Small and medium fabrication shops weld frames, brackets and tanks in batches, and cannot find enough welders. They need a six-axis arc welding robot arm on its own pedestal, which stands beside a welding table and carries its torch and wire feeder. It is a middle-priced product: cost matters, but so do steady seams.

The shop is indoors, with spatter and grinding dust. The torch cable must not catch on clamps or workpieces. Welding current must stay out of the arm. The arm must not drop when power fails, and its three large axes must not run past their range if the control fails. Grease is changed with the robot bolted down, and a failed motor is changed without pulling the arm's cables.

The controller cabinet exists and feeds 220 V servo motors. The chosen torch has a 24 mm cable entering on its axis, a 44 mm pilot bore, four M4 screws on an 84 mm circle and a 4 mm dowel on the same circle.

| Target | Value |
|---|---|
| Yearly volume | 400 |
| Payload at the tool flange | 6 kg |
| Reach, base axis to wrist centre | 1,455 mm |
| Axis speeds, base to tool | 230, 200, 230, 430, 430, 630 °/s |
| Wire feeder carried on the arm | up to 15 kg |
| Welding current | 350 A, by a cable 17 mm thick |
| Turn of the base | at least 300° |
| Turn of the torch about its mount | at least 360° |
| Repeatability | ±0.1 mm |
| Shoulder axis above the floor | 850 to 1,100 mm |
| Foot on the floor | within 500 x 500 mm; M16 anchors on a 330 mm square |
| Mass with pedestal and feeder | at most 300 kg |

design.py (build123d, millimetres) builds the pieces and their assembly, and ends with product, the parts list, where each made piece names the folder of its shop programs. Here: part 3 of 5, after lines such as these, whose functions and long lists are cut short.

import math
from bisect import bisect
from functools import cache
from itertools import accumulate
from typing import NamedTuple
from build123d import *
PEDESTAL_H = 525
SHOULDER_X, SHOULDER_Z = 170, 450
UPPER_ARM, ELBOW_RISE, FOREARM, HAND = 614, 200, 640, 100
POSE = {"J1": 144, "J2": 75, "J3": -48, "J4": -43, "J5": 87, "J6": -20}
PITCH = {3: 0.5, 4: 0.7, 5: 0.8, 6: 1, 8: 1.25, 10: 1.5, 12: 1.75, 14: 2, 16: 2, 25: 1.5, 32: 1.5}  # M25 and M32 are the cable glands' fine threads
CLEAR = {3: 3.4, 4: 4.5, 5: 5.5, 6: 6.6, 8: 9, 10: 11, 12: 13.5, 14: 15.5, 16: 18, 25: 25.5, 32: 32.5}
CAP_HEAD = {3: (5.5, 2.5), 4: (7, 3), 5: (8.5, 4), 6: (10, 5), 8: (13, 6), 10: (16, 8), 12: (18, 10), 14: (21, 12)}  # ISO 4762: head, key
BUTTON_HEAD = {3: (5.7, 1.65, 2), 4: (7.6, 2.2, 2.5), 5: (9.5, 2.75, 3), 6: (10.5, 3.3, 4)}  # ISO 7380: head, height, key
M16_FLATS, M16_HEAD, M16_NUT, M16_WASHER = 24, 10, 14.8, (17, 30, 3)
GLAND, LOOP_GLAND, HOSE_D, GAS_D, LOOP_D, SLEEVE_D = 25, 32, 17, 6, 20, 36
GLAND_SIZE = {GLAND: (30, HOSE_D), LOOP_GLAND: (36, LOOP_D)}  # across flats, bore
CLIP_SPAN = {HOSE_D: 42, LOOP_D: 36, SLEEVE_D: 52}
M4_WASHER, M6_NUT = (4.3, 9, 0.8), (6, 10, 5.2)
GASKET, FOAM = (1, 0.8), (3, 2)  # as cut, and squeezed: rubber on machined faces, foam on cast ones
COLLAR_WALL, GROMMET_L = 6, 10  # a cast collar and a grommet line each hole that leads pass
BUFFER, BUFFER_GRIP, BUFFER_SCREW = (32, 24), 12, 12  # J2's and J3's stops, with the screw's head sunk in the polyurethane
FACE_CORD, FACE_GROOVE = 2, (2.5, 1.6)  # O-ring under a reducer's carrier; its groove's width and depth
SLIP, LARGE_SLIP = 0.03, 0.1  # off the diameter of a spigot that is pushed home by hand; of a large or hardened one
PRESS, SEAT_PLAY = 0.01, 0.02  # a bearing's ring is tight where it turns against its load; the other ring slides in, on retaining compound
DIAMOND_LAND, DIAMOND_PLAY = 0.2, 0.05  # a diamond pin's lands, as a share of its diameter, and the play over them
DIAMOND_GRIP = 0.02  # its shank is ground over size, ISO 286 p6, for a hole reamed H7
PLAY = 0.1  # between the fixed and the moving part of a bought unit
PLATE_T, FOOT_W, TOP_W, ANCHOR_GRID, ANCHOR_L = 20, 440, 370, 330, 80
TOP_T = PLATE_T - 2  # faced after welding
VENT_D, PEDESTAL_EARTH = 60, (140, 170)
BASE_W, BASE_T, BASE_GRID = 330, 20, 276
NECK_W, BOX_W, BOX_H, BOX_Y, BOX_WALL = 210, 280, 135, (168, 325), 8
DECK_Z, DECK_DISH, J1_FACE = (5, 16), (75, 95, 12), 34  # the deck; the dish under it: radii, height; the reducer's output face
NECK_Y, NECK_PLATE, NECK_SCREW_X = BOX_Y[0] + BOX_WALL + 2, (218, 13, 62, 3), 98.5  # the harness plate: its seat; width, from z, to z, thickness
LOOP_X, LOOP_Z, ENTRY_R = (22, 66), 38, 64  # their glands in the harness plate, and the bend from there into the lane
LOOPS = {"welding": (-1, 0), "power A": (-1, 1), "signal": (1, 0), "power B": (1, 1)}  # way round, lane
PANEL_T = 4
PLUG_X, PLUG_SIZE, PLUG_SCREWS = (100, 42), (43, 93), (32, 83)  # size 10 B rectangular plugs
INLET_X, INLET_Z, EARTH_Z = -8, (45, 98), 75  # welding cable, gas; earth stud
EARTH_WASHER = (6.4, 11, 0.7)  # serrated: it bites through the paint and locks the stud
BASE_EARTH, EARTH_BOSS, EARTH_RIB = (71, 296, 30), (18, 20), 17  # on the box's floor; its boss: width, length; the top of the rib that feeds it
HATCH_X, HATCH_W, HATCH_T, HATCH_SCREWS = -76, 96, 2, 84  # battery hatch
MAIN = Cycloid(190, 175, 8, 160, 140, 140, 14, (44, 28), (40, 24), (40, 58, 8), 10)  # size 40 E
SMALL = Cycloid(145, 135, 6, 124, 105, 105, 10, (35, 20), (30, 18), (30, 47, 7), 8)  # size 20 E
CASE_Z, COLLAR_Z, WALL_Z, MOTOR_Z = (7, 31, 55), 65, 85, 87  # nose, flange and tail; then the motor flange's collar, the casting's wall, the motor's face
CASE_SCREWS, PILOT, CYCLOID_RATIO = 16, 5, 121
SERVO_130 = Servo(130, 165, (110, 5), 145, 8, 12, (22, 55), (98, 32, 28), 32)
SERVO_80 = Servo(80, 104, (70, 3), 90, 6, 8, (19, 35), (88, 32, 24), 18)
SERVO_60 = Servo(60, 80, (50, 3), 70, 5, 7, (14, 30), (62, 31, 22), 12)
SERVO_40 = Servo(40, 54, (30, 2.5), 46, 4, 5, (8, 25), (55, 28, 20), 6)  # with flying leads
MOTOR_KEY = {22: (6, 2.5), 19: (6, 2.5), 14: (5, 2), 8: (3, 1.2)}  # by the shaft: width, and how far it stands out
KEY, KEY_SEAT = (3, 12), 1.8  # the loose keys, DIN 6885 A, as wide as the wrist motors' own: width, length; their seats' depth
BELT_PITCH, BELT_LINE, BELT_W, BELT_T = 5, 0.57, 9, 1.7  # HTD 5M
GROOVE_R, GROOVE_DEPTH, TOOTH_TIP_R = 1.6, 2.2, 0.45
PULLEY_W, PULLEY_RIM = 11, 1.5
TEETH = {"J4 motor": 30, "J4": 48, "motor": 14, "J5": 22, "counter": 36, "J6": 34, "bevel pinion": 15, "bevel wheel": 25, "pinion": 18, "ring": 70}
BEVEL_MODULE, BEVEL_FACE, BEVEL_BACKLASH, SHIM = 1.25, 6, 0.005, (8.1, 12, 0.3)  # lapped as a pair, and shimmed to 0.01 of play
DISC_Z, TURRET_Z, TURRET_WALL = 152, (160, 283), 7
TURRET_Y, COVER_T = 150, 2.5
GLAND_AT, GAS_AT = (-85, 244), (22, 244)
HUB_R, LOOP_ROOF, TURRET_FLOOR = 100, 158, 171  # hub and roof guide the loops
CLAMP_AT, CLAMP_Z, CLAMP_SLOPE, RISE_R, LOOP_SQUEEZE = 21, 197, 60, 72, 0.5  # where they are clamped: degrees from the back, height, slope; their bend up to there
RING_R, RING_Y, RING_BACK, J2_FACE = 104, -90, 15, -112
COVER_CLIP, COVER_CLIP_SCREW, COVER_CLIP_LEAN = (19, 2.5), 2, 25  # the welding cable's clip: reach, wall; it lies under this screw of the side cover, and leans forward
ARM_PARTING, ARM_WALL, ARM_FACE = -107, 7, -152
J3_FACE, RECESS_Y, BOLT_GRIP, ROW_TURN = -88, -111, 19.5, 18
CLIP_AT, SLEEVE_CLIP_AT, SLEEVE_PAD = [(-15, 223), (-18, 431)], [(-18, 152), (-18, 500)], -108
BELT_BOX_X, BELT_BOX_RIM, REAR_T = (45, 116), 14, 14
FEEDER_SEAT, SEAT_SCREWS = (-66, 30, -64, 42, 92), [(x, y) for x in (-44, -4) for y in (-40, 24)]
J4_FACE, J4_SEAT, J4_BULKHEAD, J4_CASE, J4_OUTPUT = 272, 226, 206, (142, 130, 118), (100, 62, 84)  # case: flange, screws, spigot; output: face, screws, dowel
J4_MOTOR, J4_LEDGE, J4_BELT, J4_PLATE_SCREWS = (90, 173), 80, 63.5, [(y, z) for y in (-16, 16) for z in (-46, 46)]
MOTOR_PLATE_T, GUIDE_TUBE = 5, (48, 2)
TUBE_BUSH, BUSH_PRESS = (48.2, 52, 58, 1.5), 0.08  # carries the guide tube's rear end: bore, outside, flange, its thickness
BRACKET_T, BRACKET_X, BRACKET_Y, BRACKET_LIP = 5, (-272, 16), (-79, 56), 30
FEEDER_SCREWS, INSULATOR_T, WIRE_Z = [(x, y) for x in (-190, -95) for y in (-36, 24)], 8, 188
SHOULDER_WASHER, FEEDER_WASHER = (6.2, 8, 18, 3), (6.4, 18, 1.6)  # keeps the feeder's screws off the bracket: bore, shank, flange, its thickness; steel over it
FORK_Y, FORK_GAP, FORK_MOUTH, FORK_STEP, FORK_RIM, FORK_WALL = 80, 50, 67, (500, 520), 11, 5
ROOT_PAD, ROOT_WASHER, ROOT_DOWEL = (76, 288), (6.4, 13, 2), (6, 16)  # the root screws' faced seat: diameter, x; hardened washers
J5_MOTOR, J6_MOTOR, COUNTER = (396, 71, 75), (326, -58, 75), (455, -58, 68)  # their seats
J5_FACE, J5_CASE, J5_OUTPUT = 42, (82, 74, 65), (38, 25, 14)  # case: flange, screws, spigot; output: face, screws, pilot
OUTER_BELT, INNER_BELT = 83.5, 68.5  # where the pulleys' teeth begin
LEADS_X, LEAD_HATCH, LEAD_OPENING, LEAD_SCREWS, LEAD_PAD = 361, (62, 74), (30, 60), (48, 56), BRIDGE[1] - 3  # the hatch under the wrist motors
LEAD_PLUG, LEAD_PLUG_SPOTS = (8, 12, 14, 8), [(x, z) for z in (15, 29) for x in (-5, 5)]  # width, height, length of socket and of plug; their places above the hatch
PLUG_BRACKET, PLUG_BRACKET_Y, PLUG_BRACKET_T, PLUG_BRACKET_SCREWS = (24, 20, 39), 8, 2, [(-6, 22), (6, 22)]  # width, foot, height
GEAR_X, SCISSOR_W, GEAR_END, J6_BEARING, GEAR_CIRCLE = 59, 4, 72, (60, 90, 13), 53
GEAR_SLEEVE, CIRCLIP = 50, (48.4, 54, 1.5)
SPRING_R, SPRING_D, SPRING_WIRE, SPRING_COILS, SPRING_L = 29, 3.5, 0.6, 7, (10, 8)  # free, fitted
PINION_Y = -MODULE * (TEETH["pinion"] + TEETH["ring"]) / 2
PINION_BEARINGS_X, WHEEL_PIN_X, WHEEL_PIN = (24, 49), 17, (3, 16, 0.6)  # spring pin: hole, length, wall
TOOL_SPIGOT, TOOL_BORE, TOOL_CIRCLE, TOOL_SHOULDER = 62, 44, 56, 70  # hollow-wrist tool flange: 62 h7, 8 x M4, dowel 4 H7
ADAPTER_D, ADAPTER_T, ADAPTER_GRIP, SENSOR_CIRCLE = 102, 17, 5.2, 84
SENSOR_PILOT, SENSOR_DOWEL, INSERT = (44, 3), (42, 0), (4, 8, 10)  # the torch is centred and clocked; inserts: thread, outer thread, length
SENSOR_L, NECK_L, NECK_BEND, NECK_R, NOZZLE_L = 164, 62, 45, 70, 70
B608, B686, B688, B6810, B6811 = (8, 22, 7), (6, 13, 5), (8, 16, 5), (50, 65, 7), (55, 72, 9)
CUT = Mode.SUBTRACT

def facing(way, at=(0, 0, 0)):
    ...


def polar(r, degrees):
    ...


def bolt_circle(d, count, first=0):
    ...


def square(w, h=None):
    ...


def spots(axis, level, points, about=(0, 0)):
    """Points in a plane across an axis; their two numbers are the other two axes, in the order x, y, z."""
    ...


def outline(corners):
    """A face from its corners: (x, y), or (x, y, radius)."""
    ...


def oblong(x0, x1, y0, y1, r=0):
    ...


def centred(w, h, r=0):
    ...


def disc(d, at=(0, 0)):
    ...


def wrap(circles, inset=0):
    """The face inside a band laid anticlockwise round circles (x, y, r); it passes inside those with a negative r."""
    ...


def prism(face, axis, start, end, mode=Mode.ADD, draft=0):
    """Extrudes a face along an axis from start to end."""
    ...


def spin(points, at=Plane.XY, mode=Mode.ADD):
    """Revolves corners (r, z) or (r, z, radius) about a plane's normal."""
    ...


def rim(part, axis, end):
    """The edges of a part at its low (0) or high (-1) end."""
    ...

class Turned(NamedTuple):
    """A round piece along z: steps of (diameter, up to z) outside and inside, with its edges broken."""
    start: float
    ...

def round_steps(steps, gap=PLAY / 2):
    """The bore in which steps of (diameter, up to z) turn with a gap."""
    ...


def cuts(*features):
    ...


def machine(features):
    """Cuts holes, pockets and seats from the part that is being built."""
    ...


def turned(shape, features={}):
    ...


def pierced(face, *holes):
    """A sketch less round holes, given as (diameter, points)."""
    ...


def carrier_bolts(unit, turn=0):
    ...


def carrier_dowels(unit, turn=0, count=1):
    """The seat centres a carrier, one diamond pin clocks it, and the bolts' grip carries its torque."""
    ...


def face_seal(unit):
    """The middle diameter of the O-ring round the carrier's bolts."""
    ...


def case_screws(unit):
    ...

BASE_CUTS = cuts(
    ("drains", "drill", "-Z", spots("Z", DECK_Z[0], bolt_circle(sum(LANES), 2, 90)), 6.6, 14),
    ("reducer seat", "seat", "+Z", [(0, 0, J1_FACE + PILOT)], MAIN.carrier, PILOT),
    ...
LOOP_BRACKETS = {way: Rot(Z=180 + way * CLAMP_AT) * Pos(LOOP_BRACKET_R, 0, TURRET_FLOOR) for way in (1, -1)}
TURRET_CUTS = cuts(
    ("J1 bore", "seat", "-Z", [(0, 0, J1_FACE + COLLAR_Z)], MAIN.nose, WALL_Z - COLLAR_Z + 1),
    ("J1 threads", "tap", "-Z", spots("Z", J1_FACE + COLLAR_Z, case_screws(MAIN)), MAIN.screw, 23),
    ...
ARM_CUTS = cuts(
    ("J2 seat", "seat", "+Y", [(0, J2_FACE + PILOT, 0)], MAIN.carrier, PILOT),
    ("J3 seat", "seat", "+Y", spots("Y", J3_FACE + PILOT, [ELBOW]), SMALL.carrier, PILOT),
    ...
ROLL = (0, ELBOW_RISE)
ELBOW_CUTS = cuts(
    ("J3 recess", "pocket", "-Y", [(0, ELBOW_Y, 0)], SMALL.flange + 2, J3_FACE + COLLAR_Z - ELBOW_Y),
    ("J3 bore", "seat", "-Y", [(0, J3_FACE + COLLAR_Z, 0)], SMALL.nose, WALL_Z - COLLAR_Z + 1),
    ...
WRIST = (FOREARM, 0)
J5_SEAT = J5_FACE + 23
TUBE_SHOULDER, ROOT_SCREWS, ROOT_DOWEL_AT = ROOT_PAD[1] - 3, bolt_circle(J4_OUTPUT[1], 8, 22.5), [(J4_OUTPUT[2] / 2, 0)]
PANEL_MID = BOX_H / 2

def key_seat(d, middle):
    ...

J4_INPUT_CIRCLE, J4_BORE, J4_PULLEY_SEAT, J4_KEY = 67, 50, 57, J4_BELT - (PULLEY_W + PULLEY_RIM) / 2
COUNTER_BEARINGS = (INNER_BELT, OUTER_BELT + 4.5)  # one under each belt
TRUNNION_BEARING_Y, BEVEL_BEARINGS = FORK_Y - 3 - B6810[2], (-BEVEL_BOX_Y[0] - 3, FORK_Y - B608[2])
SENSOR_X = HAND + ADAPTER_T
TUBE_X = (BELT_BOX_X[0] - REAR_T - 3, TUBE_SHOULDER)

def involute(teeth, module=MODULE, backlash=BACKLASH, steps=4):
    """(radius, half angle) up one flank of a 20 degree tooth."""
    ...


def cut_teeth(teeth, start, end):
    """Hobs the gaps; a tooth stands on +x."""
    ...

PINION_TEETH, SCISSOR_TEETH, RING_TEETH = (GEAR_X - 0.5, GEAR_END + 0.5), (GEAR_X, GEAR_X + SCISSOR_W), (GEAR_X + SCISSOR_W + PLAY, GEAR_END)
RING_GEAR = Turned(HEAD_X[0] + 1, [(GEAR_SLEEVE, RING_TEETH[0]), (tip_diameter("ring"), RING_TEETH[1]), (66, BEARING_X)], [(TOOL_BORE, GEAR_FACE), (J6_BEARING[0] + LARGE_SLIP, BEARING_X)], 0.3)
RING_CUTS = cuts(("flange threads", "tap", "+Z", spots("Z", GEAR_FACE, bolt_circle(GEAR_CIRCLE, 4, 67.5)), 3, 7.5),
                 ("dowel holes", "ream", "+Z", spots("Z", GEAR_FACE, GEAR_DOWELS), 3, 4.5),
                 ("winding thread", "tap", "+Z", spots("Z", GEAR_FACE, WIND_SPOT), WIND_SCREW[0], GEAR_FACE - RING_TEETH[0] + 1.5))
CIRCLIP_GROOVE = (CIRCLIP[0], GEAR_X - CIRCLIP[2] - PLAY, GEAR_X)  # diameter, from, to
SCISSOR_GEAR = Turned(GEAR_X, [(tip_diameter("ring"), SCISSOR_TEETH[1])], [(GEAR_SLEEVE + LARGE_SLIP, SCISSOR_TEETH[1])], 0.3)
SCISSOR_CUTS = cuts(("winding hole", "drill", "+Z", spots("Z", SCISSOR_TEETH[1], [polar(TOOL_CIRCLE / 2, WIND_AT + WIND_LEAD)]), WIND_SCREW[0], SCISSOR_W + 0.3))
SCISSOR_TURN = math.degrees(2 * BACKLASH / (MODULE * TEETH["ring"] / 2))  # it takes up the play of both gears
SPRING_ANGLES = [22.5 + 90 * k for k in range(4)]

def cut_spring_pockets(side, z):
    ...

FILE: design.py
def make_ring_gear():
    d, start, end = CIRCLIP_GROOVE
    with BuildPart() as gear:
        RING_GEAR.revolve()
        prism(pierced(disc(GEAR_SLEEVE + 2), (d, [(0, 0)])), "Z", start, end, CUT)
        cut_spring_pockets(1, RING_TEETH[0])
        cut_teeth(TEETH["ring"], *RING_TEETH)
        machine(RING_CUTS)
    return gear.part


def make_scissor_gear():
    with BuildPart() as gear:
        SCISSOR_GEAR.revolve()
        cut_spring_pockets(-1, SCISSOR_TEETH[1])
        cut_teeth(TEETH["ring"], *SCISSOR_TEETH)
        machine(SCISSOR_CUTS)
    return gear.part


def make_scissor_spring():
    with BuildPart() as spring:
        prism(pierced(disc(SPRING_D), (SPRING_D - 2 * SPRING_WIRE, [(0, 0)])), "Z", 0, SPRING_L[1])
    return spring.part


def pulley_diameter(name):
    return round(TEETH[name] * BELT_PITCH / math.pi - 2 * BELT_LINE, 2)


def groove_arcs(name, away=0):
    """An HTD groove on +x, as four arcs (start, middle, end) from tooth to tooth; away moves them off the metal."""
    r = pulley_diameter(name) / 2
    root, tip_r, apart = Vector(r - GROOVE_DEPTH + GROOVE_R, 0), r - TOOTH_TIP_R, GROOVE_R + TOOTH_TIP_R
    tip = Vector(polar(tip_r, math.degrees(math.acos((root.X ** 2 + tip_r ** 2 - apart ** 2) / (2 * root.X * tip_r)))))
    arc = lambda centre, radius, a, b: [centre + way.normalized() * radius for way in (a, a.normalized() + b.normalized(), b)]
    half = [arc(tip, TOOTH_TIP_R + away, tip, root - tip), arc(root, GROOVE_R - away, tip - root, Vector(-1, 0))]
    return half + [[Vector(p.X, -p.Y) for p in points[::-1]] for points in half[::-1]]


class Pulley(NamedTuple):
    """An HTD 5M pulley: its turned blank and its rows of grooves (name, from z, to z at the open side). A key drives it, and a set screw opposite holds it."""
    blank: Turned
    rows: list
    screw: int = 0
    keyway: tuple = ()  # width, depth from the axis

    @property
    def features(self):
        if not self.screw:
            return {}
        r = pulley_diameter(self.rows[0][0]) / 2
        return cuts(("set screw thread", "tap", "-X", [(-r, 0, PULLEY_W / 2)], self.screw, r - self.blank.inside[0][0] / 2 + 1.5))


def pulley(name, bore, screw, hub=0):
    """Its teeth run from its one rim, at z = 0, to z = PULLEY_W."""
    d, (width, rise) = pulley_diameter(name), MOTOR_KEY.get(bore, (KEY[0], KEY[0] - KEY_SEAT))
    outside = [(round(d) + 4, 0), (d, PULLEY_W)] + [(12.4, PULLEY_W + hub)] * bool(hub)
    return Pulley(Turned(-PULLEY_RIM, outside, [(bore + (SLIP if bore in MOTOR_KEY else LARGE_SLIP), PULLEY_W + hub)], 0.3), [(name, 0, PULLEY_W)], screw, (width, bore / 2 + rise + 0.2))


J4_MOTOR_PULLEY, J4_PULLEY = pulley("J4 motor", SERVO_60.shaft[0], 4), pulley("J4", J4_PULLEY_SEAT, 4)
MOTOR_PULLEY, J5_PULLEY, J6_PULLEY = pulley("motor", SERVO_40.shaft[0], 3), pulley("J5", 8, 4), pulley("J6", 8, 4, OUTER_BELT - FORK_Y)
COUNTER_PULLEY = Pulley(Turned(INNER_BELT, [(pulley_diameter("counter"), INNER_BELT + PULLEY_W), (60, INNER_BELT + PULLEY_W + PULLEY_RIM), (25, OUTER_BELT), (pulley_diameter("motor"), OUTER_BELT + PULLEY_W)],
                               [(B688[1] - PRESS, INNER_BELT + B688[2]), (11.5, COUNTER_BEARINGS[1]), (B686[1] - PRESS, OUTER_BELT + PULLEY_W)], 0.3),
                        [("counter", INNER_BELT + PULLEY_W, INNER_BELT), ("motor", OUTER_BELT, OUTER_BELT + PULLEY_W)])


def make_pulley(wheel):
    with BuildPart() as piece:
        wheel.blank.revolve()
        for name, floor, mouth in wheel.rows:
            arcs = groove_arcs(name)
            start, end = arcs[0][0], arcs[-1][2]
            gap = Face(Wire([*(Edge.make_three_point_arc(*points) for points in arcs), *Wire.make_polygon([end, end * 1.1, start * 1.1, start], close=False).edges()]))
            tool = prism(gap, "Z", floor, mouth, Mode.PRIVATE)
            with PolarLocations(0, TEETH[name]):
                add(tool, mode=CUT, clean=False)
        if wheel.keyway:
            width, depth = wheel.keyway
            prism(oblong(0, depth, -width / 2, width / 2), "Z", wheel.blank.start, wheel.blank.outside[-1][1], CUT)
        machine(wheel.features)
    return piece.part


# ================================================================ standard parts
def key_socket(flats, top, depth):
    with BuildSketch(Plane.XY.offset(top), mode=Mode.PRIVATE) as hexagon:
        RegularPolygon(flats / 2, 6, major_radius=False)
    extrude(hexagon.sketch, -depth, mode=CUT)


def shank(m, length):
    tip = min(0.12 * m, 0.6)
    return [(0, -length), (m / 2 - tip, -length), (m / 2, tip - length), (m / 2, 0)]


@cache
def cap_screw(m, length):
    head, key = CAP_HEAD[m]
    with BuildPart() as screw:
        spin([*shank(m, length), (head / 2, 0), (head / 2, 0.9 * m), (head / 2 - 0.09 * m, m), (0, m)])
        key_socket(key, m, 0.55 * m)
    return screw.part


@cache
def button_screw(m, length):
    head, height, key = BUTTON_HEAD[m]
    with BuildPart() as screw:
        spin([*shank(m, length), (head / 2, 0), (head / 2, 0.15 * height), (0.38 * head, 0.72 * height, head / 3), (0.22 * head + 0.4, height), (0, height)])
        key_socket(key, height, 0.6 * height)
    return screw.part


@cache
def set_screw(m, length):
    with BuildPart() as screw:
        spin([*shank(m, length), (0, 0)])
        key_socket(m / 2, 0, 0.39 * length)
    return screw.part


def cone_screw(m, length):
    with BuildPart() as screw:
        spin([(0, -length), (m / 10, -length), (m / 2, 0.4 * m - length), (m / 2, 0), (0, 0)])
        key_socket(m / 2, 0, 2)
    return screw.part


def hexagon_block(flats, start, end):
    with BuildPart(mode=Mode.PRIVATE) as block:
        with BuildSketch(Plane.XY.offset(start)):
            RegularPolygon(flats / 2, 6, major_radius=False)
        extrude(amount=end - start)
        corner = min(flats * 0.06, (end - start) / 4)
        spin([(0, start), (flats / 2 - 0.01, start), (0.6 * flats, start + 1.6 * corner), (0.6 * flats, end - 1.6 * corner), (flats / 2 - 0.01, end), (0, end)], mode=Mode.INTERSECT)
    add(block.part)


def hexagon_bolt(length):
    with BuildPart() as bolt:
        spin([*shank(16, length), (0, 0)])
        hexagon_block(M16_FLATS, 0, M16_HEAD)
    return bolt.part


@cache
def nut(m, flats, height):
    with BuildPart() as piece:
        hexagon_block(flats, 0, height)
        prism(disc(m), "Z", 0, height, CUT)
    return piece.part


@cache
def bush(bore, outside, length, edge=0):
    return turned(Turned(0, [(outside, length)], [(bore, length)] if bore else [], edge))


def diamond_pin(d, length):
    """Its round shank lies below z = 0; its head is relieved, and bears only on two lands toward +y and -y."""
    head, half = d - DIAMOND_PLAY, length / 2
    x = DIAMOND_LAND * d / 2
    y = math.sqrt(head ** 2 / 4 - x ** 2)
    waist = x + y * math.tan(math.radians(30))
    with BuildPart() as pin:
        Turned(-half, [(d + DIAMOND_GRIP, 0), (head, half)]).revolve()
        for turn in (0, 180):
            prism(Rot(Z=turn) * outline([(x, -d), (d, -d), (d, d), (x, d), (x, y), (waist, 0), (x, -y)]), "Z", 0, half, CUT)
    return pin.part


def anchor_rod():
    with BuildPart() as rod:
        spin([*shank(16, ANCHOR_L), (0, 0)])
    return rod.part


@cache
def bearing_ring(size, outer):
    bore, outside, width = size
    split_d = round(bore + 0.32 * (outside - bore), 1)
    return bush(split_d + PLAY, outside, width, 0.3) if outer else bush(bore, split_d, width, 0.3)


@cache
def lip_seal(bore, outside, width):
    """The open side, which faces the grease, is at z = 0."""
    r0, r1 = bore / 2, outside / 2
    with BuildPart() as seal:
        spin([(r1 - 0.4, 0), (r1, 0.4), (r1, width - 0.5), (r1 - 0.5, width), (r0 + 0.3, width), (r0, width / 2), (r0, 0.6), (r0 + 1.2, 0.6), (r0 + 1.4, width - 1.5), (r1 - 1.4, width - 1.5), (r1 - 1.2, 0)])
    return seal.part


O_RING_CORD, O_RING_DEPTH, O_RING_GROOVE = 2.5, 2, 3.4


@cache
def o_ring(spigot):
    with BuildPart() as ring:
        Torus(spigot / 2 - O_RING_DEPTH + O_RING_CORD / 2, O_RING_CORD / 2)
    return ring.part


def o_ring_groove(spigot, z):
    spin([(spigot / 2 - O_RING_DEPTH, z - O_RING_GROOVE / 2), (spigot, z - O_RING_GROOVE / 2), (spigot, z + O_RING_GROOVE / 2), (spigot / 2 - O_RING_DEPTH, z + O_RING_GROOVE / 2)], mode=CUT)


def face_ring(unit):
    with BuildPart() as ring:
        Torus(face_seal(unit) / 2, FACE_CORD / 2)
    return ring.part


def grease_plug(m):
    with BuildPart() as plug:
        spin([*shank(m, min(m, 8)), (m / 2 + 2, 0), (m / 2 + 2, 2.5), (m / 2 + 1.5, 3), (0, 3)])
        key_socket(m / 2, 3, 5)
    return plug.part


def cable_grommet():
    """Keeps the cables off the mouths of J4's and J6's bores; its rubber is 0.6 larger than the bore."""
    return turned(Turned(-9, [(TOOL_BORE + 0.6, 0), (GUIDE_TUBE[0], 1.5)], [(TOOL_BORE - 4, 1.5)]))


def port_grommet(hole, bore, length=GROMMET_L):
    """Split, so that it goes round the finished harness; it grips the leads, and its rubber is 0.6 larger than the hole."""
    return turned(Turned(-length, [(hole + 0.6, 0), (hole + 7, 3)], [(bore, 3)]))


def buffer():
    head = CAP_HEAD[BUFFER_SCREW][0]
    return turned(Turned(0, [BUFFER], [(BUFFER_SCREW + 0.4, BUFFER_GRIP), (head + 0.4, BUFFER[1])]))


def tube_bush():
    bore, outside, flange, thickness = TUBE_BUSH
    return turned(Turned(-thickness, [(flange, 0), (outside + BUSH_PRESS, REAR_T - B6811[2] - 1)], [(bore, REAR_T - B6811[2] - 1)]))


def parallel_key():
    width, length = KEY
    with BuildPart() as key:
        with BuildSketch():
            SlotOverall(length, width, rotation=90)
        extrude(amount=width)
    return key.part


def snap_ring():
    bore, outside, width = CIRCLIP
    with BuildPart() as ring:
        prism(pierced(disc(outside), (bore, [(0, 0)])), "Z", 0, width)
        prism(oblong(0, outside, -2, 2), "Z", 0, width, CUT)
    return ring.part


def lead_socket():
    """It snaps into a sheet whose face is z = 0, by two sprung barbs."""
    (w, h, length, _), t = LEAD_PLUG, PLUG_BRACKET_T
    with BuildPart() as socket:
        prism(centred(w, h), "Z", -length / 2, length / 2)
        prism(centred(w + 1.4, h + 1.4), "Z", 0, 1)
        for side in (1, -1):
            prism(outline([(side * w / 2, -t - 0.1), (side * (w / 2 + 0.5), -t - 0.1), (side * w / 2, -t - 3)]), "Y", -2, 2)
        prism(centred(w - 1.6, h - 1.6), "Z", -length / 2, 2, CUT)
    return socket.part


def lead_plug():
    w, h, socket, length = LEAD_PLUG
    with BuildPart() as plug:
        prism(centred(w, h, 1), "Z", -socket / 2 - length, -socket / 2)
        prism(centred(w - 1.6 - PLAY, h - 1.6 - PLAY), "Z", -socket / 2, 1)
    return plug.part


def shoulder_washer():
    bore, shank_d, flange, thickness = SHOULDER_WASHER
    return turned(Turned(0.2 - BRACKET_T, [(shank_d, 0), (flange, thickness)], [(bore, thickness)], 0))


LUG_T, LUG_END = 1, (20, 0, 3)


def ring_lug():
    with BuildPart() as lug:
        prism(pierced(wrap([(0, 0, 6), (11, 0, 2)]), (6.4, [(0, 0)])), "Z", 0, LUG_T)
        prism(disc(5.6, LUG_END[1:]), "X", 8, LUG_END[0])
    return lug.part


WELD_LUG_T, WELD_LUG_END = 5, (58, 0, 9.5)


def welding_lug():
    x, _, z = WELD_LUG_END
    with BuildPart() as lug:
        prism(pierced(oblong(-13, 24, -12.5, 12.5, 6), (13, [(0, 0)])), "Z", 0, WELD_LUG_T)
        Turned(20, [(2 * z, x)], edge=2).revolve(facing("+X", (0, 0, z)))
    return lug.part


def lifting_eye():  # DIN 580 M12
    with BuildPart() as eye:
        spin([*shank(12, 20.5), (15, 0), (15, 4), (11, 10), (0, 10)])
        with Locations(Location((0, 0, 26), (90, 0, 0))):
            Torus(21, 6)
    return eye.part


def cable_gland(m):
    flats, bore = GLAND_SIZE[m]
    with BuildPart() as gland:
        spin([(0, -9), (m / 2, -9), (m / 2, 0), (flats / 2 - 1, 0), (flats / 2 - 1, 24, 3), (0, 24)])
        hexagon_block(flats, 0, 5)
        hexagon_block(flats, 8, 18)
        prism(disc(bore), "Z", -9, 24, CUT)
    return gland.part


def gas_fitting():
    with BuildPart() as fitting:
        Turned(-10, [(12, 0), (15, 22), (12, 30)], [(GAS_D, 30)]).revolve()
        hexagon_block(17, 0, 7)
        prism(disc(GAS_D), "Z", -10, 30, CUT)
    return fitting.part


GAS_ELBOW_END = (26, 0, 16)


def gas_elbow():
    x, _, z = GAS_ELBOW_END
    with BuildPart() as fitting:
        Turned(-10, [(12, 0), (15, z + 8)], edge=1.5).revolve()
        hexagon_block(17, 0, 7)
        Turned(0, [(13, x)], edge=1).revolve(facing("+X", (0, 0, z)))
        prism(disc(GAS_D + 1), "Z", -10, z + GAS_D / 2 + 1, CUT)
        prism(disc(GAS_D, (0, z)), "X", 0, x, CUT)
    return fitting.part


CLIP_T = 1.5


def saddle_clip(d, high=None):
    """Holds a hose that lies along y; a high one holds two."""
    r, half, high = d / 2, CLIP_SPAN[d] / 2, high or d + 0.5
    with BuildPart() as clip:
        prism(pierced(oblong(-half - 7, half + 7, -7, 7, 5), (CLEAR[6], [(-half, 0), (half, 0)])), "Z", 0, CLIP_T)
        prism(outline([(-r - CLIP_T, 0), (r + CLIP_T, 0), (r + CLIP_T, high + CLIP_T, r + 1), (-r - CLIP_T, high + CLIP_T, r + 1)]), "Y", -7, 7)
        prism(outline([(-r, -1), (r, -1), (r, high, r - 0.5), (-r, high, r - 0.5)]), "Y", -8, 8, CUT)
    return clip.part


def cover_clip():
    """A rubber-lined P-clip; its screw is at the origin, and the hose lies along y."""
    (reach, wall), r = COVER_CLIP, HOSE_D / 2
    with BuildPart() as clip:
        prism(pierced(oblong(-6, reach, -6, 6, 3), (CLEAR[5], [(0, 0)])), "Z", 0, wall)
        prism(disc(HOSE_D + 2 * wall, (reach, r + wall)), "Y", -7, 7)
        prism(disc(HOSE_D, (reach, r + wall)), "Y", -7, 7, CUT)
    return clip.part


TIE_W, TIE_T, TIE_WALL, TIE_RISE = 4, 1.2, 1.5, 13


def edge_tie():
    """A cable tie round a 6 mm lead that lies along z, on a clip whose claws grip the lower edge of the feeder bracket's lip."""
    r, lip = 3, 3 + TIE_WALL
    with BuildPart() as tie:
        prism(disc(2 * (r + TIE_T)), "Z", -TIE_W / 2, TIE_W / 2)
        prism(oblong(-2.5, 2.5, r, r + 5, 0.5), "Z", -TIE_W / 2 - 0.5, TIE_W / 2 + 0.5)
        prism(oblong(r, lip + BRACKET_T + TIE_WALL, -TIE_RISE - TIE_WALL, 1, 0.5), "Z", -5, 5)
        prism(oblong(lip + PLAY / 2, lip + BRACKET_T - PLAY / 2, -TIE_RISE, r + 6), "Z", -5, 5, CUT)
        prism(disc(2 * r - PLAY), "Z", -TIE_W, TIE_W, CUT)
    return tie.part


def plug_socket():
    """The bulkhead housing of a size 10 B rectangular plug, with its insert and its two locking levers."""
    w, h = PLUG_SIZE
    with BuildPart() as socket:
        prism(pierced(oblong(-w / 2, w / 2, -h / 2, h / 2, 4), (CLEAR[4], square(*PLUG_SCREWS))), "Z", 0, 4)
        prism(oblong(-w / 2, w / 2, -36, 36, 5), "Z", 4, 28)
        prism(oblong(-16, 16, -30, 30, 3), "Z", -14, 0)
        for side in (1, -1):
            prism(oblong(-w / 2 - 2, w / 2 + 2, side * 35, side * 37.5), "Z", 18, 27)
            prism(oblong(-4, 4, side * 35, side * 46, 2), "Z", 14, 27)
            for cheek in (1, -1):
                prism(wrap([(side * 14, 16, 5), (side * 32, 21, 6), (side * 20, 33, 4)][::side]), "X", cheek * (w / 2 + 0.3), cheek * (w / 2 + 2))
                prism(disc(5, (side * 14, 16)), "X", 0, cheek * (w / 2 + 3))
    return socket.part


def plug_hood():
    with BuildPart() as hood:
        prism(outline([(-36, 28), (36, 28), (36, 62, 12), (12, 84, 10), (-36, 84, 6)]), "X", -PLUG_SIZE[0] / 2, PLUG_SIZE[0] / 2)
        fillet(hood.edges().filter_by(lambda e: abs(abs(e.center().X) - PLUG_SIZE[0] / 2) < 0.01 and e.center().Z > 29), 4)
        Turned(34, [(26, 42), (30, 54)]).revolve(facing("-Y", (0, 0, 64)))
    return hood.part


# ================================================================ servo motors
def rotor_steps(servo):
    stator, brake, encoder = accumulate(servo.lengths)
    d, core = servo.shaft[0], round(0.48 * servo.frame)
    return [(0.6 * d, -brake - 2), (d, -brake + 8), (core + 8, -brake + 12), (d, -stator + 14), (core, -servo.flange - 10), (d, servo.shaft[1])], -encoder + 6


def servo_body(servo, start, end, inset=0):
    """A length of the motor's square frame, fluted for its screws."""
    w, flute = servo.frame - 2 * inset, CAP_HEAD[servo.screw][0] + 2.5
    with BuildSketch(mode=Mode.PRIVATE) as frame:
        Rectangle(w, w)
        with PolarLocations(servo.circle / 2 + 20, 4, 45):
            SlotCenterToCenter(40, flute + 2 * inset, mode=CUT)
    prism(frame.sketch.face(), "Z", start, end)


def bore_for_rotor(servo):
    steps, tail = rotor_steps(servo)
    Turned(tail - PLAY, round_steps(steps), edge=0).revolve(mode=CUT)


def plug_spots(servo):
    """Where the power and brake plug, and the encoder plug, stand on the frame."""
    stator, brake, encoder = accumulate(servo.lengths)
    x, y = (servo.frame / 2 + servo.plug / 2, -7) if servo is SERVO_40 else (servo.frame / 2 + servo.plug, 0)  # flying leads leave sideways
    return [(x, y, z) for z in (-stator + 0.2 * servo.lengths[0], -(brake + encoder) / 2)]


def motor_plug(servo, which):
    x, y, z = plug_spots(servo)[which]
    if y:
        prism(oblong(servo.frame / 2 - 4, servo.frame / 2 + servo.plug, y, -y, 1), "Z", z - 5, z + 5)
    else:
        d = min(servo.plug + 2, servo.lengths[2] - 6)
        Turned(servo.frame / 2 - 6, [(d, x - servo.plug / 2), (d - 2, x)]).revolve(facing("+X", (0, 0, z)))


@cache
def servo_stator(servo):
    half = servo.frame / 2
    with BuildPart() as stator:
        prism(oblong(-half, half, -half, half), "Z", -servo.flange, 0)
        prism(disc(servo.corners), "Z", -servo.flange, 0, Mode.INTERSECT)
        prism(pierced(disc(servo.corners + 2), (CLEAR[servo.screw], bolt_circle(servo.circle, 4, 45))), "Z", -servo.flange, 0, Mode.INTERSECT)
        Turned(-1, [(servo.spigot[0], servo.spigot[1])]).revolve()
        servo_body(servo, -servo.lengths[0], -servo.flange)
        motor_plug(servo, 0)
        bore_for_rotor(servo)
    return stator.part


@cache
def servo_brake(servo):
    with BuildPart() as brake:
        servo_body(servo, -sum(servo.lengths[:2]), -servo.lengths[0], 0.5)
        bore_for_rotor(servo)
    return brake.part


@cache
def servo_encoder(servo):
    with BuildPart() as encoder:
        servo_body(servo, -sum(servo.lengths), -sum(servo.lengths[:2]), 1.5)
        chamfer(rim(encoder, "Z", 0), 0.5)
        motor_plug(servo, 1)
        bore_for_rotor(servo)
    return encoder.part


def end_screw(servo):
    return 6 if servo.shaft[0] > 20 else 5


@cache
def servo_rotor(servo):
    (d, length), (steps, tail) = servo.shaft, rotor_steps(servo)
    with BuildPart() as rotor:
        Turned(tail, steps, edge=0.3).revolve()
        width, rise = MOTOR_KEY[d]
        prism(oblong(d / 2 - 2, d / 2 + rise, -width / 2, width / 2), "Z", 10, length - 1.5)
        if d > 15:  # tapped for the input gear's screw
            prism(disc(end_screw(servo)), "Z", length - 20, length, CUT)
    return rotor.part


# ================================================================ reducers
def carrier_steps(unit):
    return [(unit.carrier, 24), (unit.carrier + 8, 42), (unit.tail - 22, COLLAR_Z - 1)]


@cache
def cycloid_case(unit):
    with BuildPart() as case:
        inside = round_steps(carrier_steps(unit))
        Turned(CASE_Z[0], [(unit.nose, CASE_Z[1]), (unit.flange, CASE_Z[2]), (unit.tail, COLLAR_Z)], [*inside[:-1], (inside[-1][0], COLLAR_Z)]).revolve()
        o_ring_groove(unit.tail, CASE_Z[2] + 5)
        machine(cuts(("holes", "pocket", "-Z", spots("Z", CASE_Z[1], case_screws(unit)), CLEAR[unit.screw], CASE_Z[2] - CASE_Z[1])))
    return case.part


def hub_start(servo):
    return MOTOR_Z - servo.shaft[1] - 6


@cache
def cycloid_carrier(unit, servo):
    with BuildPart() as carrier:
        Turned(0, carrier_steps(unit), [(unit.hub[1] + 1, hub_start(servo) - 1), (unit.hub[0] + 1, COLLAR_Z - 1)]).revolve()
        machine(cuts(("threads", "pocket", "-Z", spots("Z", 0, carrier_bolts(unit)), unit.bolt, 23),
                     ("dowel holes", "pocket", "-Z", spots("Z", 0, [(x, side * y) for side in (1, -1) for x, y in carrier_dowels(unit, count=2)]), unit.dowel, 12),
                     ("crank bores", "pocket", "-Z", spots("Z", 0, bolt_circle(0.62 * unit.carrier, 2, 90)), 0.2 * unit.carrier, COLLAR_Z)))
    return carrier.part


INPUT_STEM = 17


@cache
def input_gear(unit, servo):
    d, tip, start = servo.shaft[0], MOTOR_Z - servo.shaft[1], hub_start(servo) - INPUT_STEM
    with BuildPart() as gear:
        Turned(start, [(unit.hub[1], hub_start(servo)), (unit.hub[0], MOTOR_Z - 7)], [(CLEAR[end_screw(servo)], tip), (d, MOTOR_Z - 7)]).revolve()
        width, rise = MOTOR_KEY[d]
        prism(oblong(0, d / 2 + rise + 0.3, -width / 2, width / 2), "Z", tip + 1, MOTOR_Z, CUT)
    return gear.part


# Strain-wave units with a crossed roller bearing; z runs from the output face to the input.
J4_OUT_STEPS = [(J4_OUTPUT[0], 12), (106, 28), (96, 40)]
J4_WAVE_STEPS = [(68, 42), (84, 48), (76, J4_FACE - J4_BULKHEAD)]
J4_FLANGE_Z = (32, J4_FACE - J4_SEAT)

J5_OUT_STEPS = [(J5_OUTPUT[2], 0), (J5_OUTPUT[0], 7), (50, 15), (42, 22)]
J5_WAVE_STEPS = [(30, 31), (8, OUTER_BELT + PULLEY_W + PULLEY_RIM - J5_FACE)]
J5_FLANGE_Z = (J5_SEAT - J5_FACE, J5_SEAT - J5_FACE + 10)
J4_GROOVE, J5_GROOVE = 51, 18.5


def j4_reducer_case():
    flange, circle, spigot = J4_CASE
    with BuildPart() as case:
        Turned(8, [(spigot, J4_FLANGE_Z[0]), (flange, J4_FLANGE_Z[1]), (spigot, 56)], [*round_steps([*J4_OUT_STEPS, *J4_WAVE_STEPS[1:]])[:-1], (76 + PLAY, 56)]).revolve()
        o_ring_groove(spigot, J4_GROOVE)
        machine(cuts(("holes", "pocket", "-Z", spots("Z", J4_FLANGE_Z[0], bolt_circle(circle, 12, 15)), CLEAR[5], 14)))
    return case.part


def j4_reducer_output():
    return turned(Turned(0, J4_OUT_STEPS, [(J4_BORE, 17), (68 + PLAY, 40)]), cuts(("threads", "pocket", "-Z", spots("Z", 0, ROOT_SCREWS), 6, 14),
                                                                                  ("dowel hole", "pocket", "-Z", spots("Z", 0, ROOT_DOWEL_AT), ROOT_DOWEL[0], 9)))


def j4_wave_generator():
    end = J4_WAVE_STEPS[-1][1]
    return turned(Turned(17 + PLAY, J4_WAVE_STEPS, [(J4_BORE, end - 3), (56, end)]), cuts(("threads", "pocket", "+Z", spots("Z", end, bolt_circle(J4_INPUT_CIRCLE, 6)), 4, 9)))


def j5_reducer_case():
    flange, circle, spigot = J5_CASE
    with BuildPart() as case:
        Turned(4, [(spigot, J5_FLANGE_Z[0]), (flange, J5_FLANGE_Z[1]), (48, 39)], [*round_steps([*J5_OUT_STEPS[1:], *J5_WAVE_STEPS])[:-1], (8 + PLAY, 39)]).revolve()
        o_ring_groove(spigot, J5_GROOVE)
        machine(cuts(("holes", "pocket", "-Z", spots("Z", J5_FLANGE_Z[0], bolt_circle(circle, 6, 30)), CLEAR[4], 10)))
    return case.part


def j5_reducer_output():
    return turned(Turned(-5, J5_OUT_STEPS), cuts(("threads", "pocket", "-Z", spots("Z", 0, bolt_circle(J5_OUTPUT[1], 6)), 5, 9)))


WRIST_KEY = OUTER_BELT + (PULLEY_W + PULLEY_RIM) / 2


def j5_wave_generator():
    return turned(Turned(J5_OUT_STEPS[-1][1] + PLAY, J5_WAVE_STEPS), cuts(key_seat(8, WRIST_KEY - J5_FACE)))


def bevel_teeth(teeth, mate):
    """Straight bevel teeth whose cone has its apex at the origin and opens toward +z; a tooth stands on +x."""
    m = BEVEL_MODULE
    cone, reach = math.atan2(teeth, mate), m * math.hypot(teeth, mate) / 2
    radial, along = Vector(math.cos(cone), 0, -math.sin(cone)), Vector(math.sin(cone), 0, math.cos(cone))
    spur = teeth / math.cos(cone)
    at = lambda rise, scale=1: (along * reach + radial * rise) * scale
    inner = 1 - BEVEL_FACE / reach
    corners = [at(-1.25 * m, inner), at(m, inner), at(m), at(-1.5 * m)]
    spin([(0, corners[0].Z), *((p.X, p.Z) for p in corners), (0, corners[-1].Z)])
    flank = [(r - spur * m / 2, math.radians(180 / spur - a) / math.cos(cone)) for r, a in involute(spur, m, BEVEL_BACKLASH, 7)]
    flank += [(flank[-1][0] + 0.8, flank[-1][1] + 0.02)]
    gap = [at(rise).rotate(Axis.Z, side * math.degrees(turn)) for side, points in ((1, flank), (-1, flank[::-1])) for rise, turn in points]
    ends = [Wire.make_polygon([p * (scale * reach / p.dot(along)) for p in gap]) for scale in (inner - 0.08, 1.04)]
    tool = Solid.make_loft(ends, ruled=True)
    with PolarLocations(0, teeth, 180 / teeth):
        add(tool, mode=CUT, clean=False)


def bevel_pinion():
    """With its shank; z runs from the apex out through the trunnion."""
    back, end = BEVEL_BEARINGS[0] + PINION_Y - SHIM[2], OUTER_BELT + PULLEY_W + PULLEY_RIM + PINION_Y
    with BuildPart() as pinion:
        bevel_teeth(TEETH["bevel pinion"], TEETH["bevel wheel"])
        Turned(15, [(11.5, back), (B608[0], end)], edge=0.1).revolve()
        machine(cuts(key_seat(B608[0], WRIST_KEY + PINION_Y)))
    return pinion.part


def bevel_wheel():
    end = PINION_BEARINGS_X[0] - SHIM[2]
    with BuildPart() as wheel:
        bevel_teeth(TEETH["bevel wheel"], TEETH["bevel pinion"])
        Turned(10, [(18, end - 1), (12, end)], edge=0.3).revolve()
        prism(disc(B608[0] + SLIP), "Z", 0, end, CUT)
        prism(disc(WHEEL_PIN[0], (0, WHEEL_PIN_X)), "X", -10, 10, CUT)
    return wheel.part


def spring_pin():
    """Slotted, and a tenth over its hole."""
    d, length, wall = WHEEL_PIN
    with BuildPart() as pin:
        Turned(0, [(d + 0.1, length)], edge=0.3).revolve()
        prism(disc(d - 2 * wall), "Z", 0, length, CUT)
        with Locations((d / 2, 0, length / 2)):
            Box(d, 0.4, length, mode=CUT)
    return pin.part


def crossed_roller_ring(outer):
    bore, outside, width = J6_BEARING
    race = [(72, 4), (77, width - 4), (72, width)]
    shape = Turned(0, [(outside, width)], [*round_steps(race)[:-1], (72 + PLAY, width)]) if outer else Turned(0, race, [(bore, width)])
    return turned(shape)


def timing_belt(first, second):
    """Lies round two pulleys, each (name, x, y); its teeth are left off"""
    circles = [(x, y, pulley_diameter(name) / 2 + 0.02) for name, x, y in (first, second)]
    with BuildPart() as belt:
        prism(wrap(circles, -BELT_T), "Z", 1, 1 + BELT_W)
        prism(wrap(circles), "Z", 1, 1 + BELT_W, CUT)
    return belt.part


def belt_name(first, second):
    length = wrap([(x, y, pulley_diameter(name) / 2 + BELT_LINE) for name, x, y in (first, second)]).outer_wire().length
    return f"timing belt HTD {round(length / BELT_PITCH) * BELT_PITCH}-5M-{BELT_W}"


BELTS = {"J4": (("J4 motor", *J4_MOTOR), ("J4", *ROLL)), "J5": (("motor", *J5_MOTOR[::2]), ("J5", *WRIST)),
         "J6 motor": (("motor", *J6_MOTOR[::2]), ("counter", *COUNTER[::2])), "J6": (("motor", *COUNTER[::2]), ("J6", *WRIST))}

# ================================================================ wire feeder and torch
FEEDER_Z = FEEDER_SEAT[4] + BRACKET_T + INSULATOR_T
WIRE_AXIS = facing("+X", (0, 0, WIRE_Z))
FEEDER_IN, FEEDER_OUT, POWER_STUD, GAS_PORT = -462, -14, (-67, -44, 184), (-84, -48, 124)


def feeder_frame():
    with BuildPart() as frame:
        prism(outline([(-212, FEEDER_Z), (-72, FEEDER_Z), (-72, 146, 4), (-190, 146), (-212, 128, 4)]), "Y", -48, 36)
        prism(oblong(-250, -228, 134, 226, 4), "Y", -24, 24)
        prism(oblong(-240, -180, 128, 146, 4), "Y", -22, 22)
        prism(disc(24, (-240, 0)), "Z", 226, 240)
        machine(cuts(("threads", "pocket", "-Z", spots("Z", FEEDER_Z, FEEDER_SCREWS), 6, 14)))
    return frame.part


ROLLS = [(x, WIRE_Z + z) for x in (-182, -132) for z in (-17, 17)]


def feeder_drive():
    """The gear case with its four rolls, one pressure knob and the torch's coupling."""
    with BuildPart() as drive:
        prism(oblong(-228, -86, 146, 232, 6), "Y", -12, 34)
        prism(oblong(-86, -48, 146, 258, 10), "Y", -44, 34)
        for roll in ROLLS:
            prism(disc(32, roll), "Y", -34, -12)
        Turned(230, [(14, 240), (26, 276)], edge=2).revolve(facing("+Z", (-104, 8, 0)))
        Turned(-50, [(46, -30), (38, FEEDER_OUT)], edge=1.5).revolve(WIRE_AXIS)
    return drive.part


def feeder_knob():
    return turned(Turned(240, [(22, 278)], edge=2))


def feeder_lid():
    with BuildPart() as lid:
        prism(outline([(-214, 146), (-86, 146), (-86, 228, 8), (-200, 232, 14), (-214, 200, 20)]), "Y", -54, -12)
        fillet(rim(lid, "Y", 0), 4)
        prism(oblong(-203, -92, 151, 225, 8), "Y", -50, -12, CUT)
    return lid.part


def feeder_motor():
    with BuildPart() as motor:
        Turned(34, [(78, 56), (64, 150), (50, 162)], edge=2).revolve(facing("+Y", (-150, 0, WIRE_Z)))
    return motor.part


def feeder_inlet():
    with BuildPart() as inlet:
        spin([(6, FEEDER_IN), (9, FEEDER_IN), (12, -350), (15, -345), (16, -250), (6, -250)], WIRE_AXIS)
    return inlet.part


STUD_COLLAR = 10


def feeder_stud():
    with BuildPart() as stud:
        hexagon_block(24, 0, STUD_COLLAR)
        Turned(9, [(12, 29)], edge=1).revolve()
    return stud.part


SENSOR_FLANGE_T, SENSOR_D, TORCH_BORE = 6, 74, 30
SENSOR_RING_X, HOLDER_X, NECK_X = SENSOR_X + 50, SENSOR_X + 122, SENSOR_X + SENSOR_L


def sensor_flange():
    return turned(Turned(SENSOR_X, [(SENSOR_CIRCLE + 10, SENSOR_X + SENSOR_FLANGE_T), (SENSOR_D, SENSOR_X + 14)], [(SENSOR_PILOT[0], SENSOR_X + SENSOR_PILOT[1] + 0.5), (TORCH_BORE, SENSOR_X + 14)]),
                  cuts(("holes", "pocket", "-Z", spots("Z", SENSOR_X, bolt_circle(SENSOR_CIRCLE, 4, 22.5)), CLEAR[4], SENSOR_FLANGE_T),
                       ("dowel hole", "pocket", "-Z", spots("Z", SENSOR_X, [SENSOR_DOWEL]), 4.01, SENSOR_FLANGE_T)))


def sensor_body():
    return turned(Turned(SENSOR_X + 14, [(SENSOR_D - 2, SENSOR_RING_X)], [(TORCH_BORE, SENSOR_RING_X - 20), (8, SENSOR_RING_X)], 1))


def sensor_ring():
    return turned(Turned(SENSOR_RING_X, [(SENSOR_D - 4, SENSOR_RING_X + 8)], [(8, SENSOR_RING_X + 8)]))


def torch_holder():
    start = SENSOR_RING_X + 8
    ribs = [step for k in range(3) for step in ((SENSOR_D - k * 3, start + 17 + 20 * k), (SENSOR_D - 6 - k * 3, start + 20 + 20 * k))]
    with BuildPart() as holder:
        Turned(start, ribs, [(8, ribs[-1][1])], 1).revolve()
        spin([(4, ribs[-1][1]), (28, ribs[-1][1]), (26, HOLDER_X + 20), (19, NECK_X, 3), (4, NECK_X)])
    return holder.part


NECK_END = Location((NECK_R, 0, NECK_X + NECK_L)) * Rot(Y=NECK_BEND) * Pos(-NECK_R, 0, 0)


def torch_neck():
    with BuildPart() as neck:
        ring = pierced(disc(17), (7, [(0, 0)]))
        prism(ring, "Z", NECK_X, NECK_X + NECK_L)
        revolve(Pos(0, 0, NECK_X + NECK_L) * ring, Axis((NECK_R, 0, NECK_X + NECK_L), (0, 1, 0)), NECK_BEND)
        Turned(0, [(17, 20), (12, 42)], [(7, 42)]).revolve(Plane(NECK_END))
        for side in (Plane.XZ, Plane.YZ):  # the gas diffuser's ports
            extrude(NECK_END * Pos(0, 0, 34) * (side * disc(3)), 7, both=True, mode=CUT)
    return neck.part


def gas_nozzle():
    with BuildPart() as nozzle:
        spin([(8.5, 8), (11.5, 8), (11.5, NOZZLE_L - 20), (9, NOZZLE_L), (7.5, NOZZLE_L), (8.5, NOZZLE_L - 20)])
    return nozzle.part


def contact_tip():
    return turned(Turned(42, [(8, NOZZLE_L - 1)], [(1.3, NOZZLE_L - 1)]))


# ================================================================ the links' frames
MOUNT = Pos(0, 0, PEDESTAL_H)
F1 = MOUNT * Rot(Z=POSE["J1"] - 90)
F2 = F1 * Pos(SHOULDER_X, 0, SHOULDER_Z) * Rot(Y=POSE["J2"])
F3 = F2 * Pos(0, 0, UPPER_ARM) * Rot(Y=POSE["J3"])
F4 = F3 * Pos(0, 0, ELBOW_RISE) * Rot(X=POSE["J4"])
F5 = F4 * Pos(FOREARM, 0, 0) * Rot(Y=POSE["J5"])
F6 = F5 * Rot(X=POSE["J6"])
FLIP = Rot(X=180)


def at(frame, way, point=(0, 0, 0), turn=0):
    return frame * facing(way, point).location * Rot(Z=turn)


def on(frame, feature, lift=0):
    return [frame * place for place in feature.places(lift)]


def across(frame, way, level, points, turn=0):
    return [at(frame, way, point, turn) for point in spots(way, level, points)]


def where(frame, *point):
    return [round(v, 3) for v in (frame * Pos(*point)).position]


def toward(frame, way="+Z"):
    return [round(v, 6) for v in Plane(at(frame, way)).z_dir]


J1_UNIT, J2_UNIT, J3_UNIT = at(F1, "+Z", (0, 0, J1_FACE)), at(F1, "+Y", (SHOULDER_X, J2_FACE, SHOULDER_Z)), at(F3, "+Y", (0, J3_FACE, 0))
J4_UNIT, J5_UNIT = at(F3, "-X", (J4_FACE, *ROLL)), at(F4, "+Y", (FOREARM, J5_FACE, 0))
J1_INPUT, J4_INPUT, J4_PLATE = J1_UNIT * Rot(Z=180), at(F3, "+X", (0, *ROLL)), at(F3, "+X", (J4_LEDGE - MOTOR_PLATE_T, *J4_MOTOR))
MOTORS = {"J1": J1_INPUT * Pos(0, 0, MOTOR_Z) * FLIP, "J2": J2_UNIT * Pos(0, 0, MOTOR_Z) * FLIP, "J3": J3_UNIT * Pos(0, 0, MOTOR_Z) * FLIP,
          "J4": at(F3, "-X", (J4_LEDGE, *J4_MOTOR), 180), "J5": at(F4, "+Y", J5_MOTOR, 180), "J6": at(F4, "-Y", J6_MOTOR)}
J4_DRIVER, J4_DRIVEN = MOTORS["J4"] * Pos(0, 0, J4_LEDGE - J4_BELT), J4_INPUT * Pos(0, 0, J4_BELT - PULLEY_W)
WRIST_DRIVERS = [MOTORS["J5"] * Pos(0, 0, OUTER_BELT - J5_MOTOR[1]), MOTORS["J6"] * Pos(0, 0, INNER_BELT + J6_MOTOR[1])]
COUNTER_AXIS, CROSS_AXIS = at(F4, "-Y", (COUNTER[0], 0, COUNTER[2])), at(F5, "-Y")
PINION_TURN = (180 + (180 - POSE["J6"] - SCISSOR_TURN / 2) * TEETH["ring"]) / TEETH["pinion"]  # its teeth bear on the ring gear one way, and on the scissor gear the other
PINION = at(F5, "+X", (0, PINION_Y, 0), PINION_TURN)
BEVEL_PINION = at(F5, "-Y", (0, PINION_Y, 0), (180 + (180 - PINION_TURN) * TEETH["bevel wheel"]) / TEETH["bevel pinion"])
J5_DRIVEN = J5_UNIT * Pos(0, 0, OUTER_BELT + PULLEY_W - J5_FACE) * FLIP
J6_DRIVEN = BEVEL_PINION * Pos(0, 0, OUTER_BELT + PULLEY_W + PINION_Y) * FLIP
HEAD_AXIS, TOOL = at(F5, "+X"), at(F6, "+X")
PANEL_Y, SIDE_Y, LID_Z = BOX_Y[1] + GASKET[1] + PANEL_T, -TURRET_Y - GASKET[1], TURRET_Z[1] + FOAM[1]
PANEL, HATCH = at(MOUNT, "-Y", (0, PANEL_Y, 0)), at(MOUNT, "+Y", (HATCH_X, PANEL_Y + GASKET[1], PANEL_MID))
SOCKETS = across(MOUNT, "+Y", PANEL_Y, [(x, PANEL_MID) for x in PLUG_X], 180)
LOOP_GLANDS, BEHIND_NECK = [at(MOUNT, "-Y", (-way * LOOP_X[lane], NECK_Y, LOOP_Z), 30) for way, lane in LOOPS.values()], Pos(0, 0, -NECK_PLATE[3]) * FLIP
GLANDS = [at(MOUNT, "+Y", (INLET_X, PANEL_Y, INLET_Z[0])), at(F1, "-Y", (GLAND_AT[0], SIDE_Y - COVER_T, GLAND_AT[1]))]
FITTINGS = [at(MOUNT, "+Y", (INLET_X, PANEL_Y, INLET_Z[1])), at(F1, "-Y", (GAS_AT[0], SIDE_Y - COVER_T, GAS_AT[1])), *on(F3, ELBOW_CUTS["gas thread"])]
BULKHEADS = [Pos(0, 0, -thickness) * FLIP for thickness in (PANEL_T, COVER_T)]
CLIPS, SIDE_SEATS = across(F2, "-Y", ARM_FACE - 1.5, CLIP_AT), on(F1, TURRET_CUTS["cover threads"], GASKET[1] + COVER_T)
TURRET_CLIP = SIDE_SEATS.pop(COVER_CLIP_SCREW) * Rot(Z=90 - COVER_CLIP_LEAN)
LOOP_CLAMPS = {way: at(F1 * bracket, "-X", (0, 0, CLAMP_Z - TURRET_FLOOR), -way * (90 - CLAMP_SLOPE)) for way, bracket in LOOP_BRACKETS.items()}
SLEEVE_CLIPS = across(F2, "-Y", SLEEVE_PAD, SLEEVE_CLIP_AT[:1])  # at the shoulder; the pad at the elbow only holds the casting on its fixture
EARTH_FACES = [at(MOUNT, "+Y", (INLET_X, PANEL_Y, EARTH_Z), 180), at(MOUNT, "-Y", (INLET_X, PANEL_Y - PANEL_T, EARTH_Z)),
               at(MOUNT, "+Y", BASE_EARTH, -90), at(MOUNT, "-Z", (*PEDESTAL_EARTH, -TOP_T), -90)]  # the panel outside and inside, the base, the pedestal
EARTH_LUGS = [face * Pos(0, 0, EARTH_WASHER[2]) for face in EARTH_FACES]
EARTH_LUGS += [EARTH_LUGS[1] * Pos(0, 0, LUG_T + M6_NUT[2]) * Rot(Z=45)]  # the base's lead has a nut of its own on the stud
WELD_LUG = at(F3, "-Y", POWER_STUD, -8) * Pos(0, 0, STUD_COLLAR)
GROMMETS = [at(F4, "-X", (TUBE_X[0], 0, 0)), at(F4, "+X", (ROOT_PAD[1], 0, 0)), at(F6, "-X", (RING_GEAR.start, 0, 0))]
FAR_COVER, NEAR_COVER, REAR_PLATE = F4 * Pos(0, FORK_Y + GASKET[1], 0), F4 * Pos(0, -FORK_Y - GASKET[1], 0), at(F3, "+X", (BELT_BOX_X[0] - REAR_T, 0, 0))
REAR_PINS = on(F3, ELBOW_CUTS["rear dowel holes"], -0.5)
UNDER_BRIDGE = F4 * Pos(LEADS_X, 0, LEAD_PAD - FOAM[1] - COVER_T)
PLUG_SEAT, ROOT_SEATS = UNDER_BRIDGE * Pos(0, 0, COVER_T), across(F4, "+X", ROOT_PAD[1], ROOT_SCREWS)
LEAD_SOCKETS = across(PLUG_SEAT, "+Y", PLUG_BRACKET_Y + PLUG_BRACKET_T, LEAD_PLUG_SPOTS)
WRIST_LEADS = {("J6", 1): LEAD_SOCKETS[0], ("J5", 0): LEAD_SOCKETS[1], ("J6", 0): LEAD_SOCKETS[2], ("J5", 1): LEAD_SOCKETS[3]}  # power is 0, the encoder 1
POWER_SOCKETS, ENCODER_SOCKETS = ([WRIST_LEADS[axis, which] for axis in ("J5", "J6")] for which in (0, 1))
BUFFERS = on(F2, ARM_CUTS["buffer threads"]) + on(F3, ELBOW_CUTS["buffer thread"])
SCISSOR_SPRINGS = [at(TOOL * Rot(Z=a), "+Y", (SPRING_R, -SPRING_L[1] / 2, SCISSOR_TEETH[1] + PLAY / 2)) for a in SPRING_ANGLES]
KEYS = [at(shaft, "+X", (d / 2 - KEY_SEAT, 0, z)) for shaft, d, z in ((J4_INPUT, J4_PULLEY_SEAT, J4_KEY), (J5_UNIT, 8, WRIST_KEY - J5_FACE), (BEVEL_PINION, B608[0], WRIST_KEY + PINION_Y))]
BOLT_SEAT, QUARTERS = BASE_T - BASE_CUTS["bolt faces"].depth, [Rot(Z=90 * k) for k in range(4)]

# ================================================================ parts list
ORANGE, BLACK, GREY = "#e85d2c paint", "#141416 paint", "#45464c paint"
GLAND_GREY = "#b9b8ac plastic"
IRON, CAST_ALUMINIUM, ALUMINIUM, MILD, C45, GEAR_STEEL = "ductile iron", "aluminium A356", "aluminium 6061-T6", "mild steel S235", "steel C45", "alloy steel 42CrMo4"
ACETAL, S355, RUBBER, SPONGE = "acetal (POM)", "structural steel S355", "rubber NBR", "foam"
PIECES, BODIES, COPIES = {}, {}, {}


def fit(name, body, shape, places, **about):
    """Places a piece's copies, and enters them in the parts list and on their bodies."""
    places = places if isinstance(places, list) else [places]
    PIECES[name] = about if "bought" in about else {"folder": name.lower().replace(" ", "_"), **about}
    for k, place in enumerate(places):
        BODIES.setdefault(body[k] if isinstance(body, list) else body, []).append(f"{name}-{k + 1}")
        COPIES[f"{name}-{k + 1}"] = (place, shape)
    return [place * shape for place in places]


# Cap screws are class 12.9; all screws of the drives are set with thread locker.
def screws(name, body, m, length, places, finish="blackened steel"):
    return fit(name, body, cap_screw(m, length), places, bought=f"ISO4762 M{m}x{length}", finish=finish)


def buttons(name, body, m, length, places):
    return fit(name, body, button_screw(m, length), places, bought=f"ISO7380 M{m}x{length}", finish="stainless steel")


def set_screws(name, body, m, length, tip, hubs):
    return fit(name, body, set_screw(m, length), [at(hub, "-X", (-tip - length, 0, 0)) for hub in hubs], bought=f"ISO4026 M{m}x{length}")


def dowels(name, body, d, length, places):
    return fit(name, body, bush(0, d, length, d / 12), places, bought=f"ISO2338 {d}x{length}")


def diamond_pins(name, body, d, length, place, centre):
    """It is pressed in with its lands square to the line from the seat or round dowel that centres the joint."""
    pin, (x, y, _) = diamond_pin(d, length), (place.inverse() * centre).position
    return fit(name, body, pin, place * Rot(Z=math.degrees(math.atan2(y, x))), **unit(f"diamond locating pin {d}x{length}, shank p6, head {d - DIAMOND_PLAY:g}, hardened and ground", round(0.0078 * pin.volume, 1)))


def gaskets(name, body, shape, places, material=RUBBER):
    return fit(name, body, shape, places, material=material, finish="black rubber")


def threads(m, start, end, points=((0, 0),), male=False):
    return [{"male": male, "d": m, "pitch": PITCH[m], "from": [x, y, start], "to": [x, y, end]} for x, y in points]


def unit(name, grams, finish="steel", material="steel", **more):
    return {"bought": name, "grams": grams, "finish": finish, "material": material, **more}


SERVO_UNITS = {  # name; grams of stator, rotor, brake and encoder
    SERVO_130: ("AC servo motor 220 V 2 kW 6.4 N m, top speed 5000 rpm, 130 frame, with thermal protector, 24 V brake and 17-bit absolute encoder", (4900, 2100, 1500, 500)),
    SERVO_80: ("AC servo motor 220 V 750 W 2.4 N m, top speed 5000 rpm, 80 frame, with thermal protector, 24 V brake and 17-bit absolute encoder", (1750, 750, 600, 200)),
    SERVO_60: ("AC servo motor 220 V 200 W 0.64 N m, top speed 6000 rpm, 60 frame, with thermal protector, 24 V brake and 17-bit absolute encoder", (680, 300, 330, 110)),
    SERVO_40: ("AC servo motor 220 V 100 W 0.32 N m, top speed 6000 rpm, 40 frame, with thermal protector, 24 V brake and 17-bit absolute encoder", (320, 110, 160, 60))}
SERVOS = {"J1": SERVO_130, "J2": SERVO_130, "J3": SERVO_80, "J4": SERVO_60, "J5": SERVO_40, "J6": SERVO_40}
MOTOR_PARTS = {"stator": servo_stator, "rotor": servo_rotor, "brake": servo_brake, "encoder": servo_encoder}
CARRIED_BY = {"J1": "turret", "J2": "turret", "J3": "elbow", "J4": "elbow", "J5": "forearm", "J6": "forearm"}


def grommets(name, body, ports, frames):
    size = ports[0].d, ports[0].bore
    return fit(name, body, port_grommet(*size), [frame * port.plane.location for port, frame in zip(ports, frames)], **unit("split strain-relief grommet {}x{}".format(*size), size[0] // 3, "black rubber", "rubber EPDM"))


def motor(axis, part):
    servo = SERVOS[axis]
    name, grams = SERVO_UNITS[servo]
    about = unit(name, grams[list(MOTOR_PARTS).index(part)], "steel" if part == "rotor" else "#1c1c1e paint")
    if part == "rotor" and servo.shaft[0] > 15:
        about["threads"] = threads(end_screw(servo), servo.shaft[1], servo.shaft[1] - 20)
    return fit(f"{axis} {part}", f"{axis} rotor" if part == "rotor" else CARRIED_BY[axis], MOTOR_PARTS[part](servo), MOTORS[axis], **about)


def motor_screws(axis, length, count=4):
    servo = SERVOS[axis]
    return screws(f"{axis} motor screw", CARRIED_BY[axis], servo.screw, length, across(MOTORS[axis], "-Z", -servo.flange, bolt_circle(servo.circle, count, 45)))


CYCLOID_UNITS = {MAIN: (f"cycloidal reducer, {MAIN.flange} flange, {CYCLOID_RATIO}:1, 412 N m", (4300, 5700, 480)), SMALL: (f"cycloidal reducer, {SMALL.flange} flange, {CYCLOID_RATIO}:1, 167 N m", (2000, 2700, 200))}
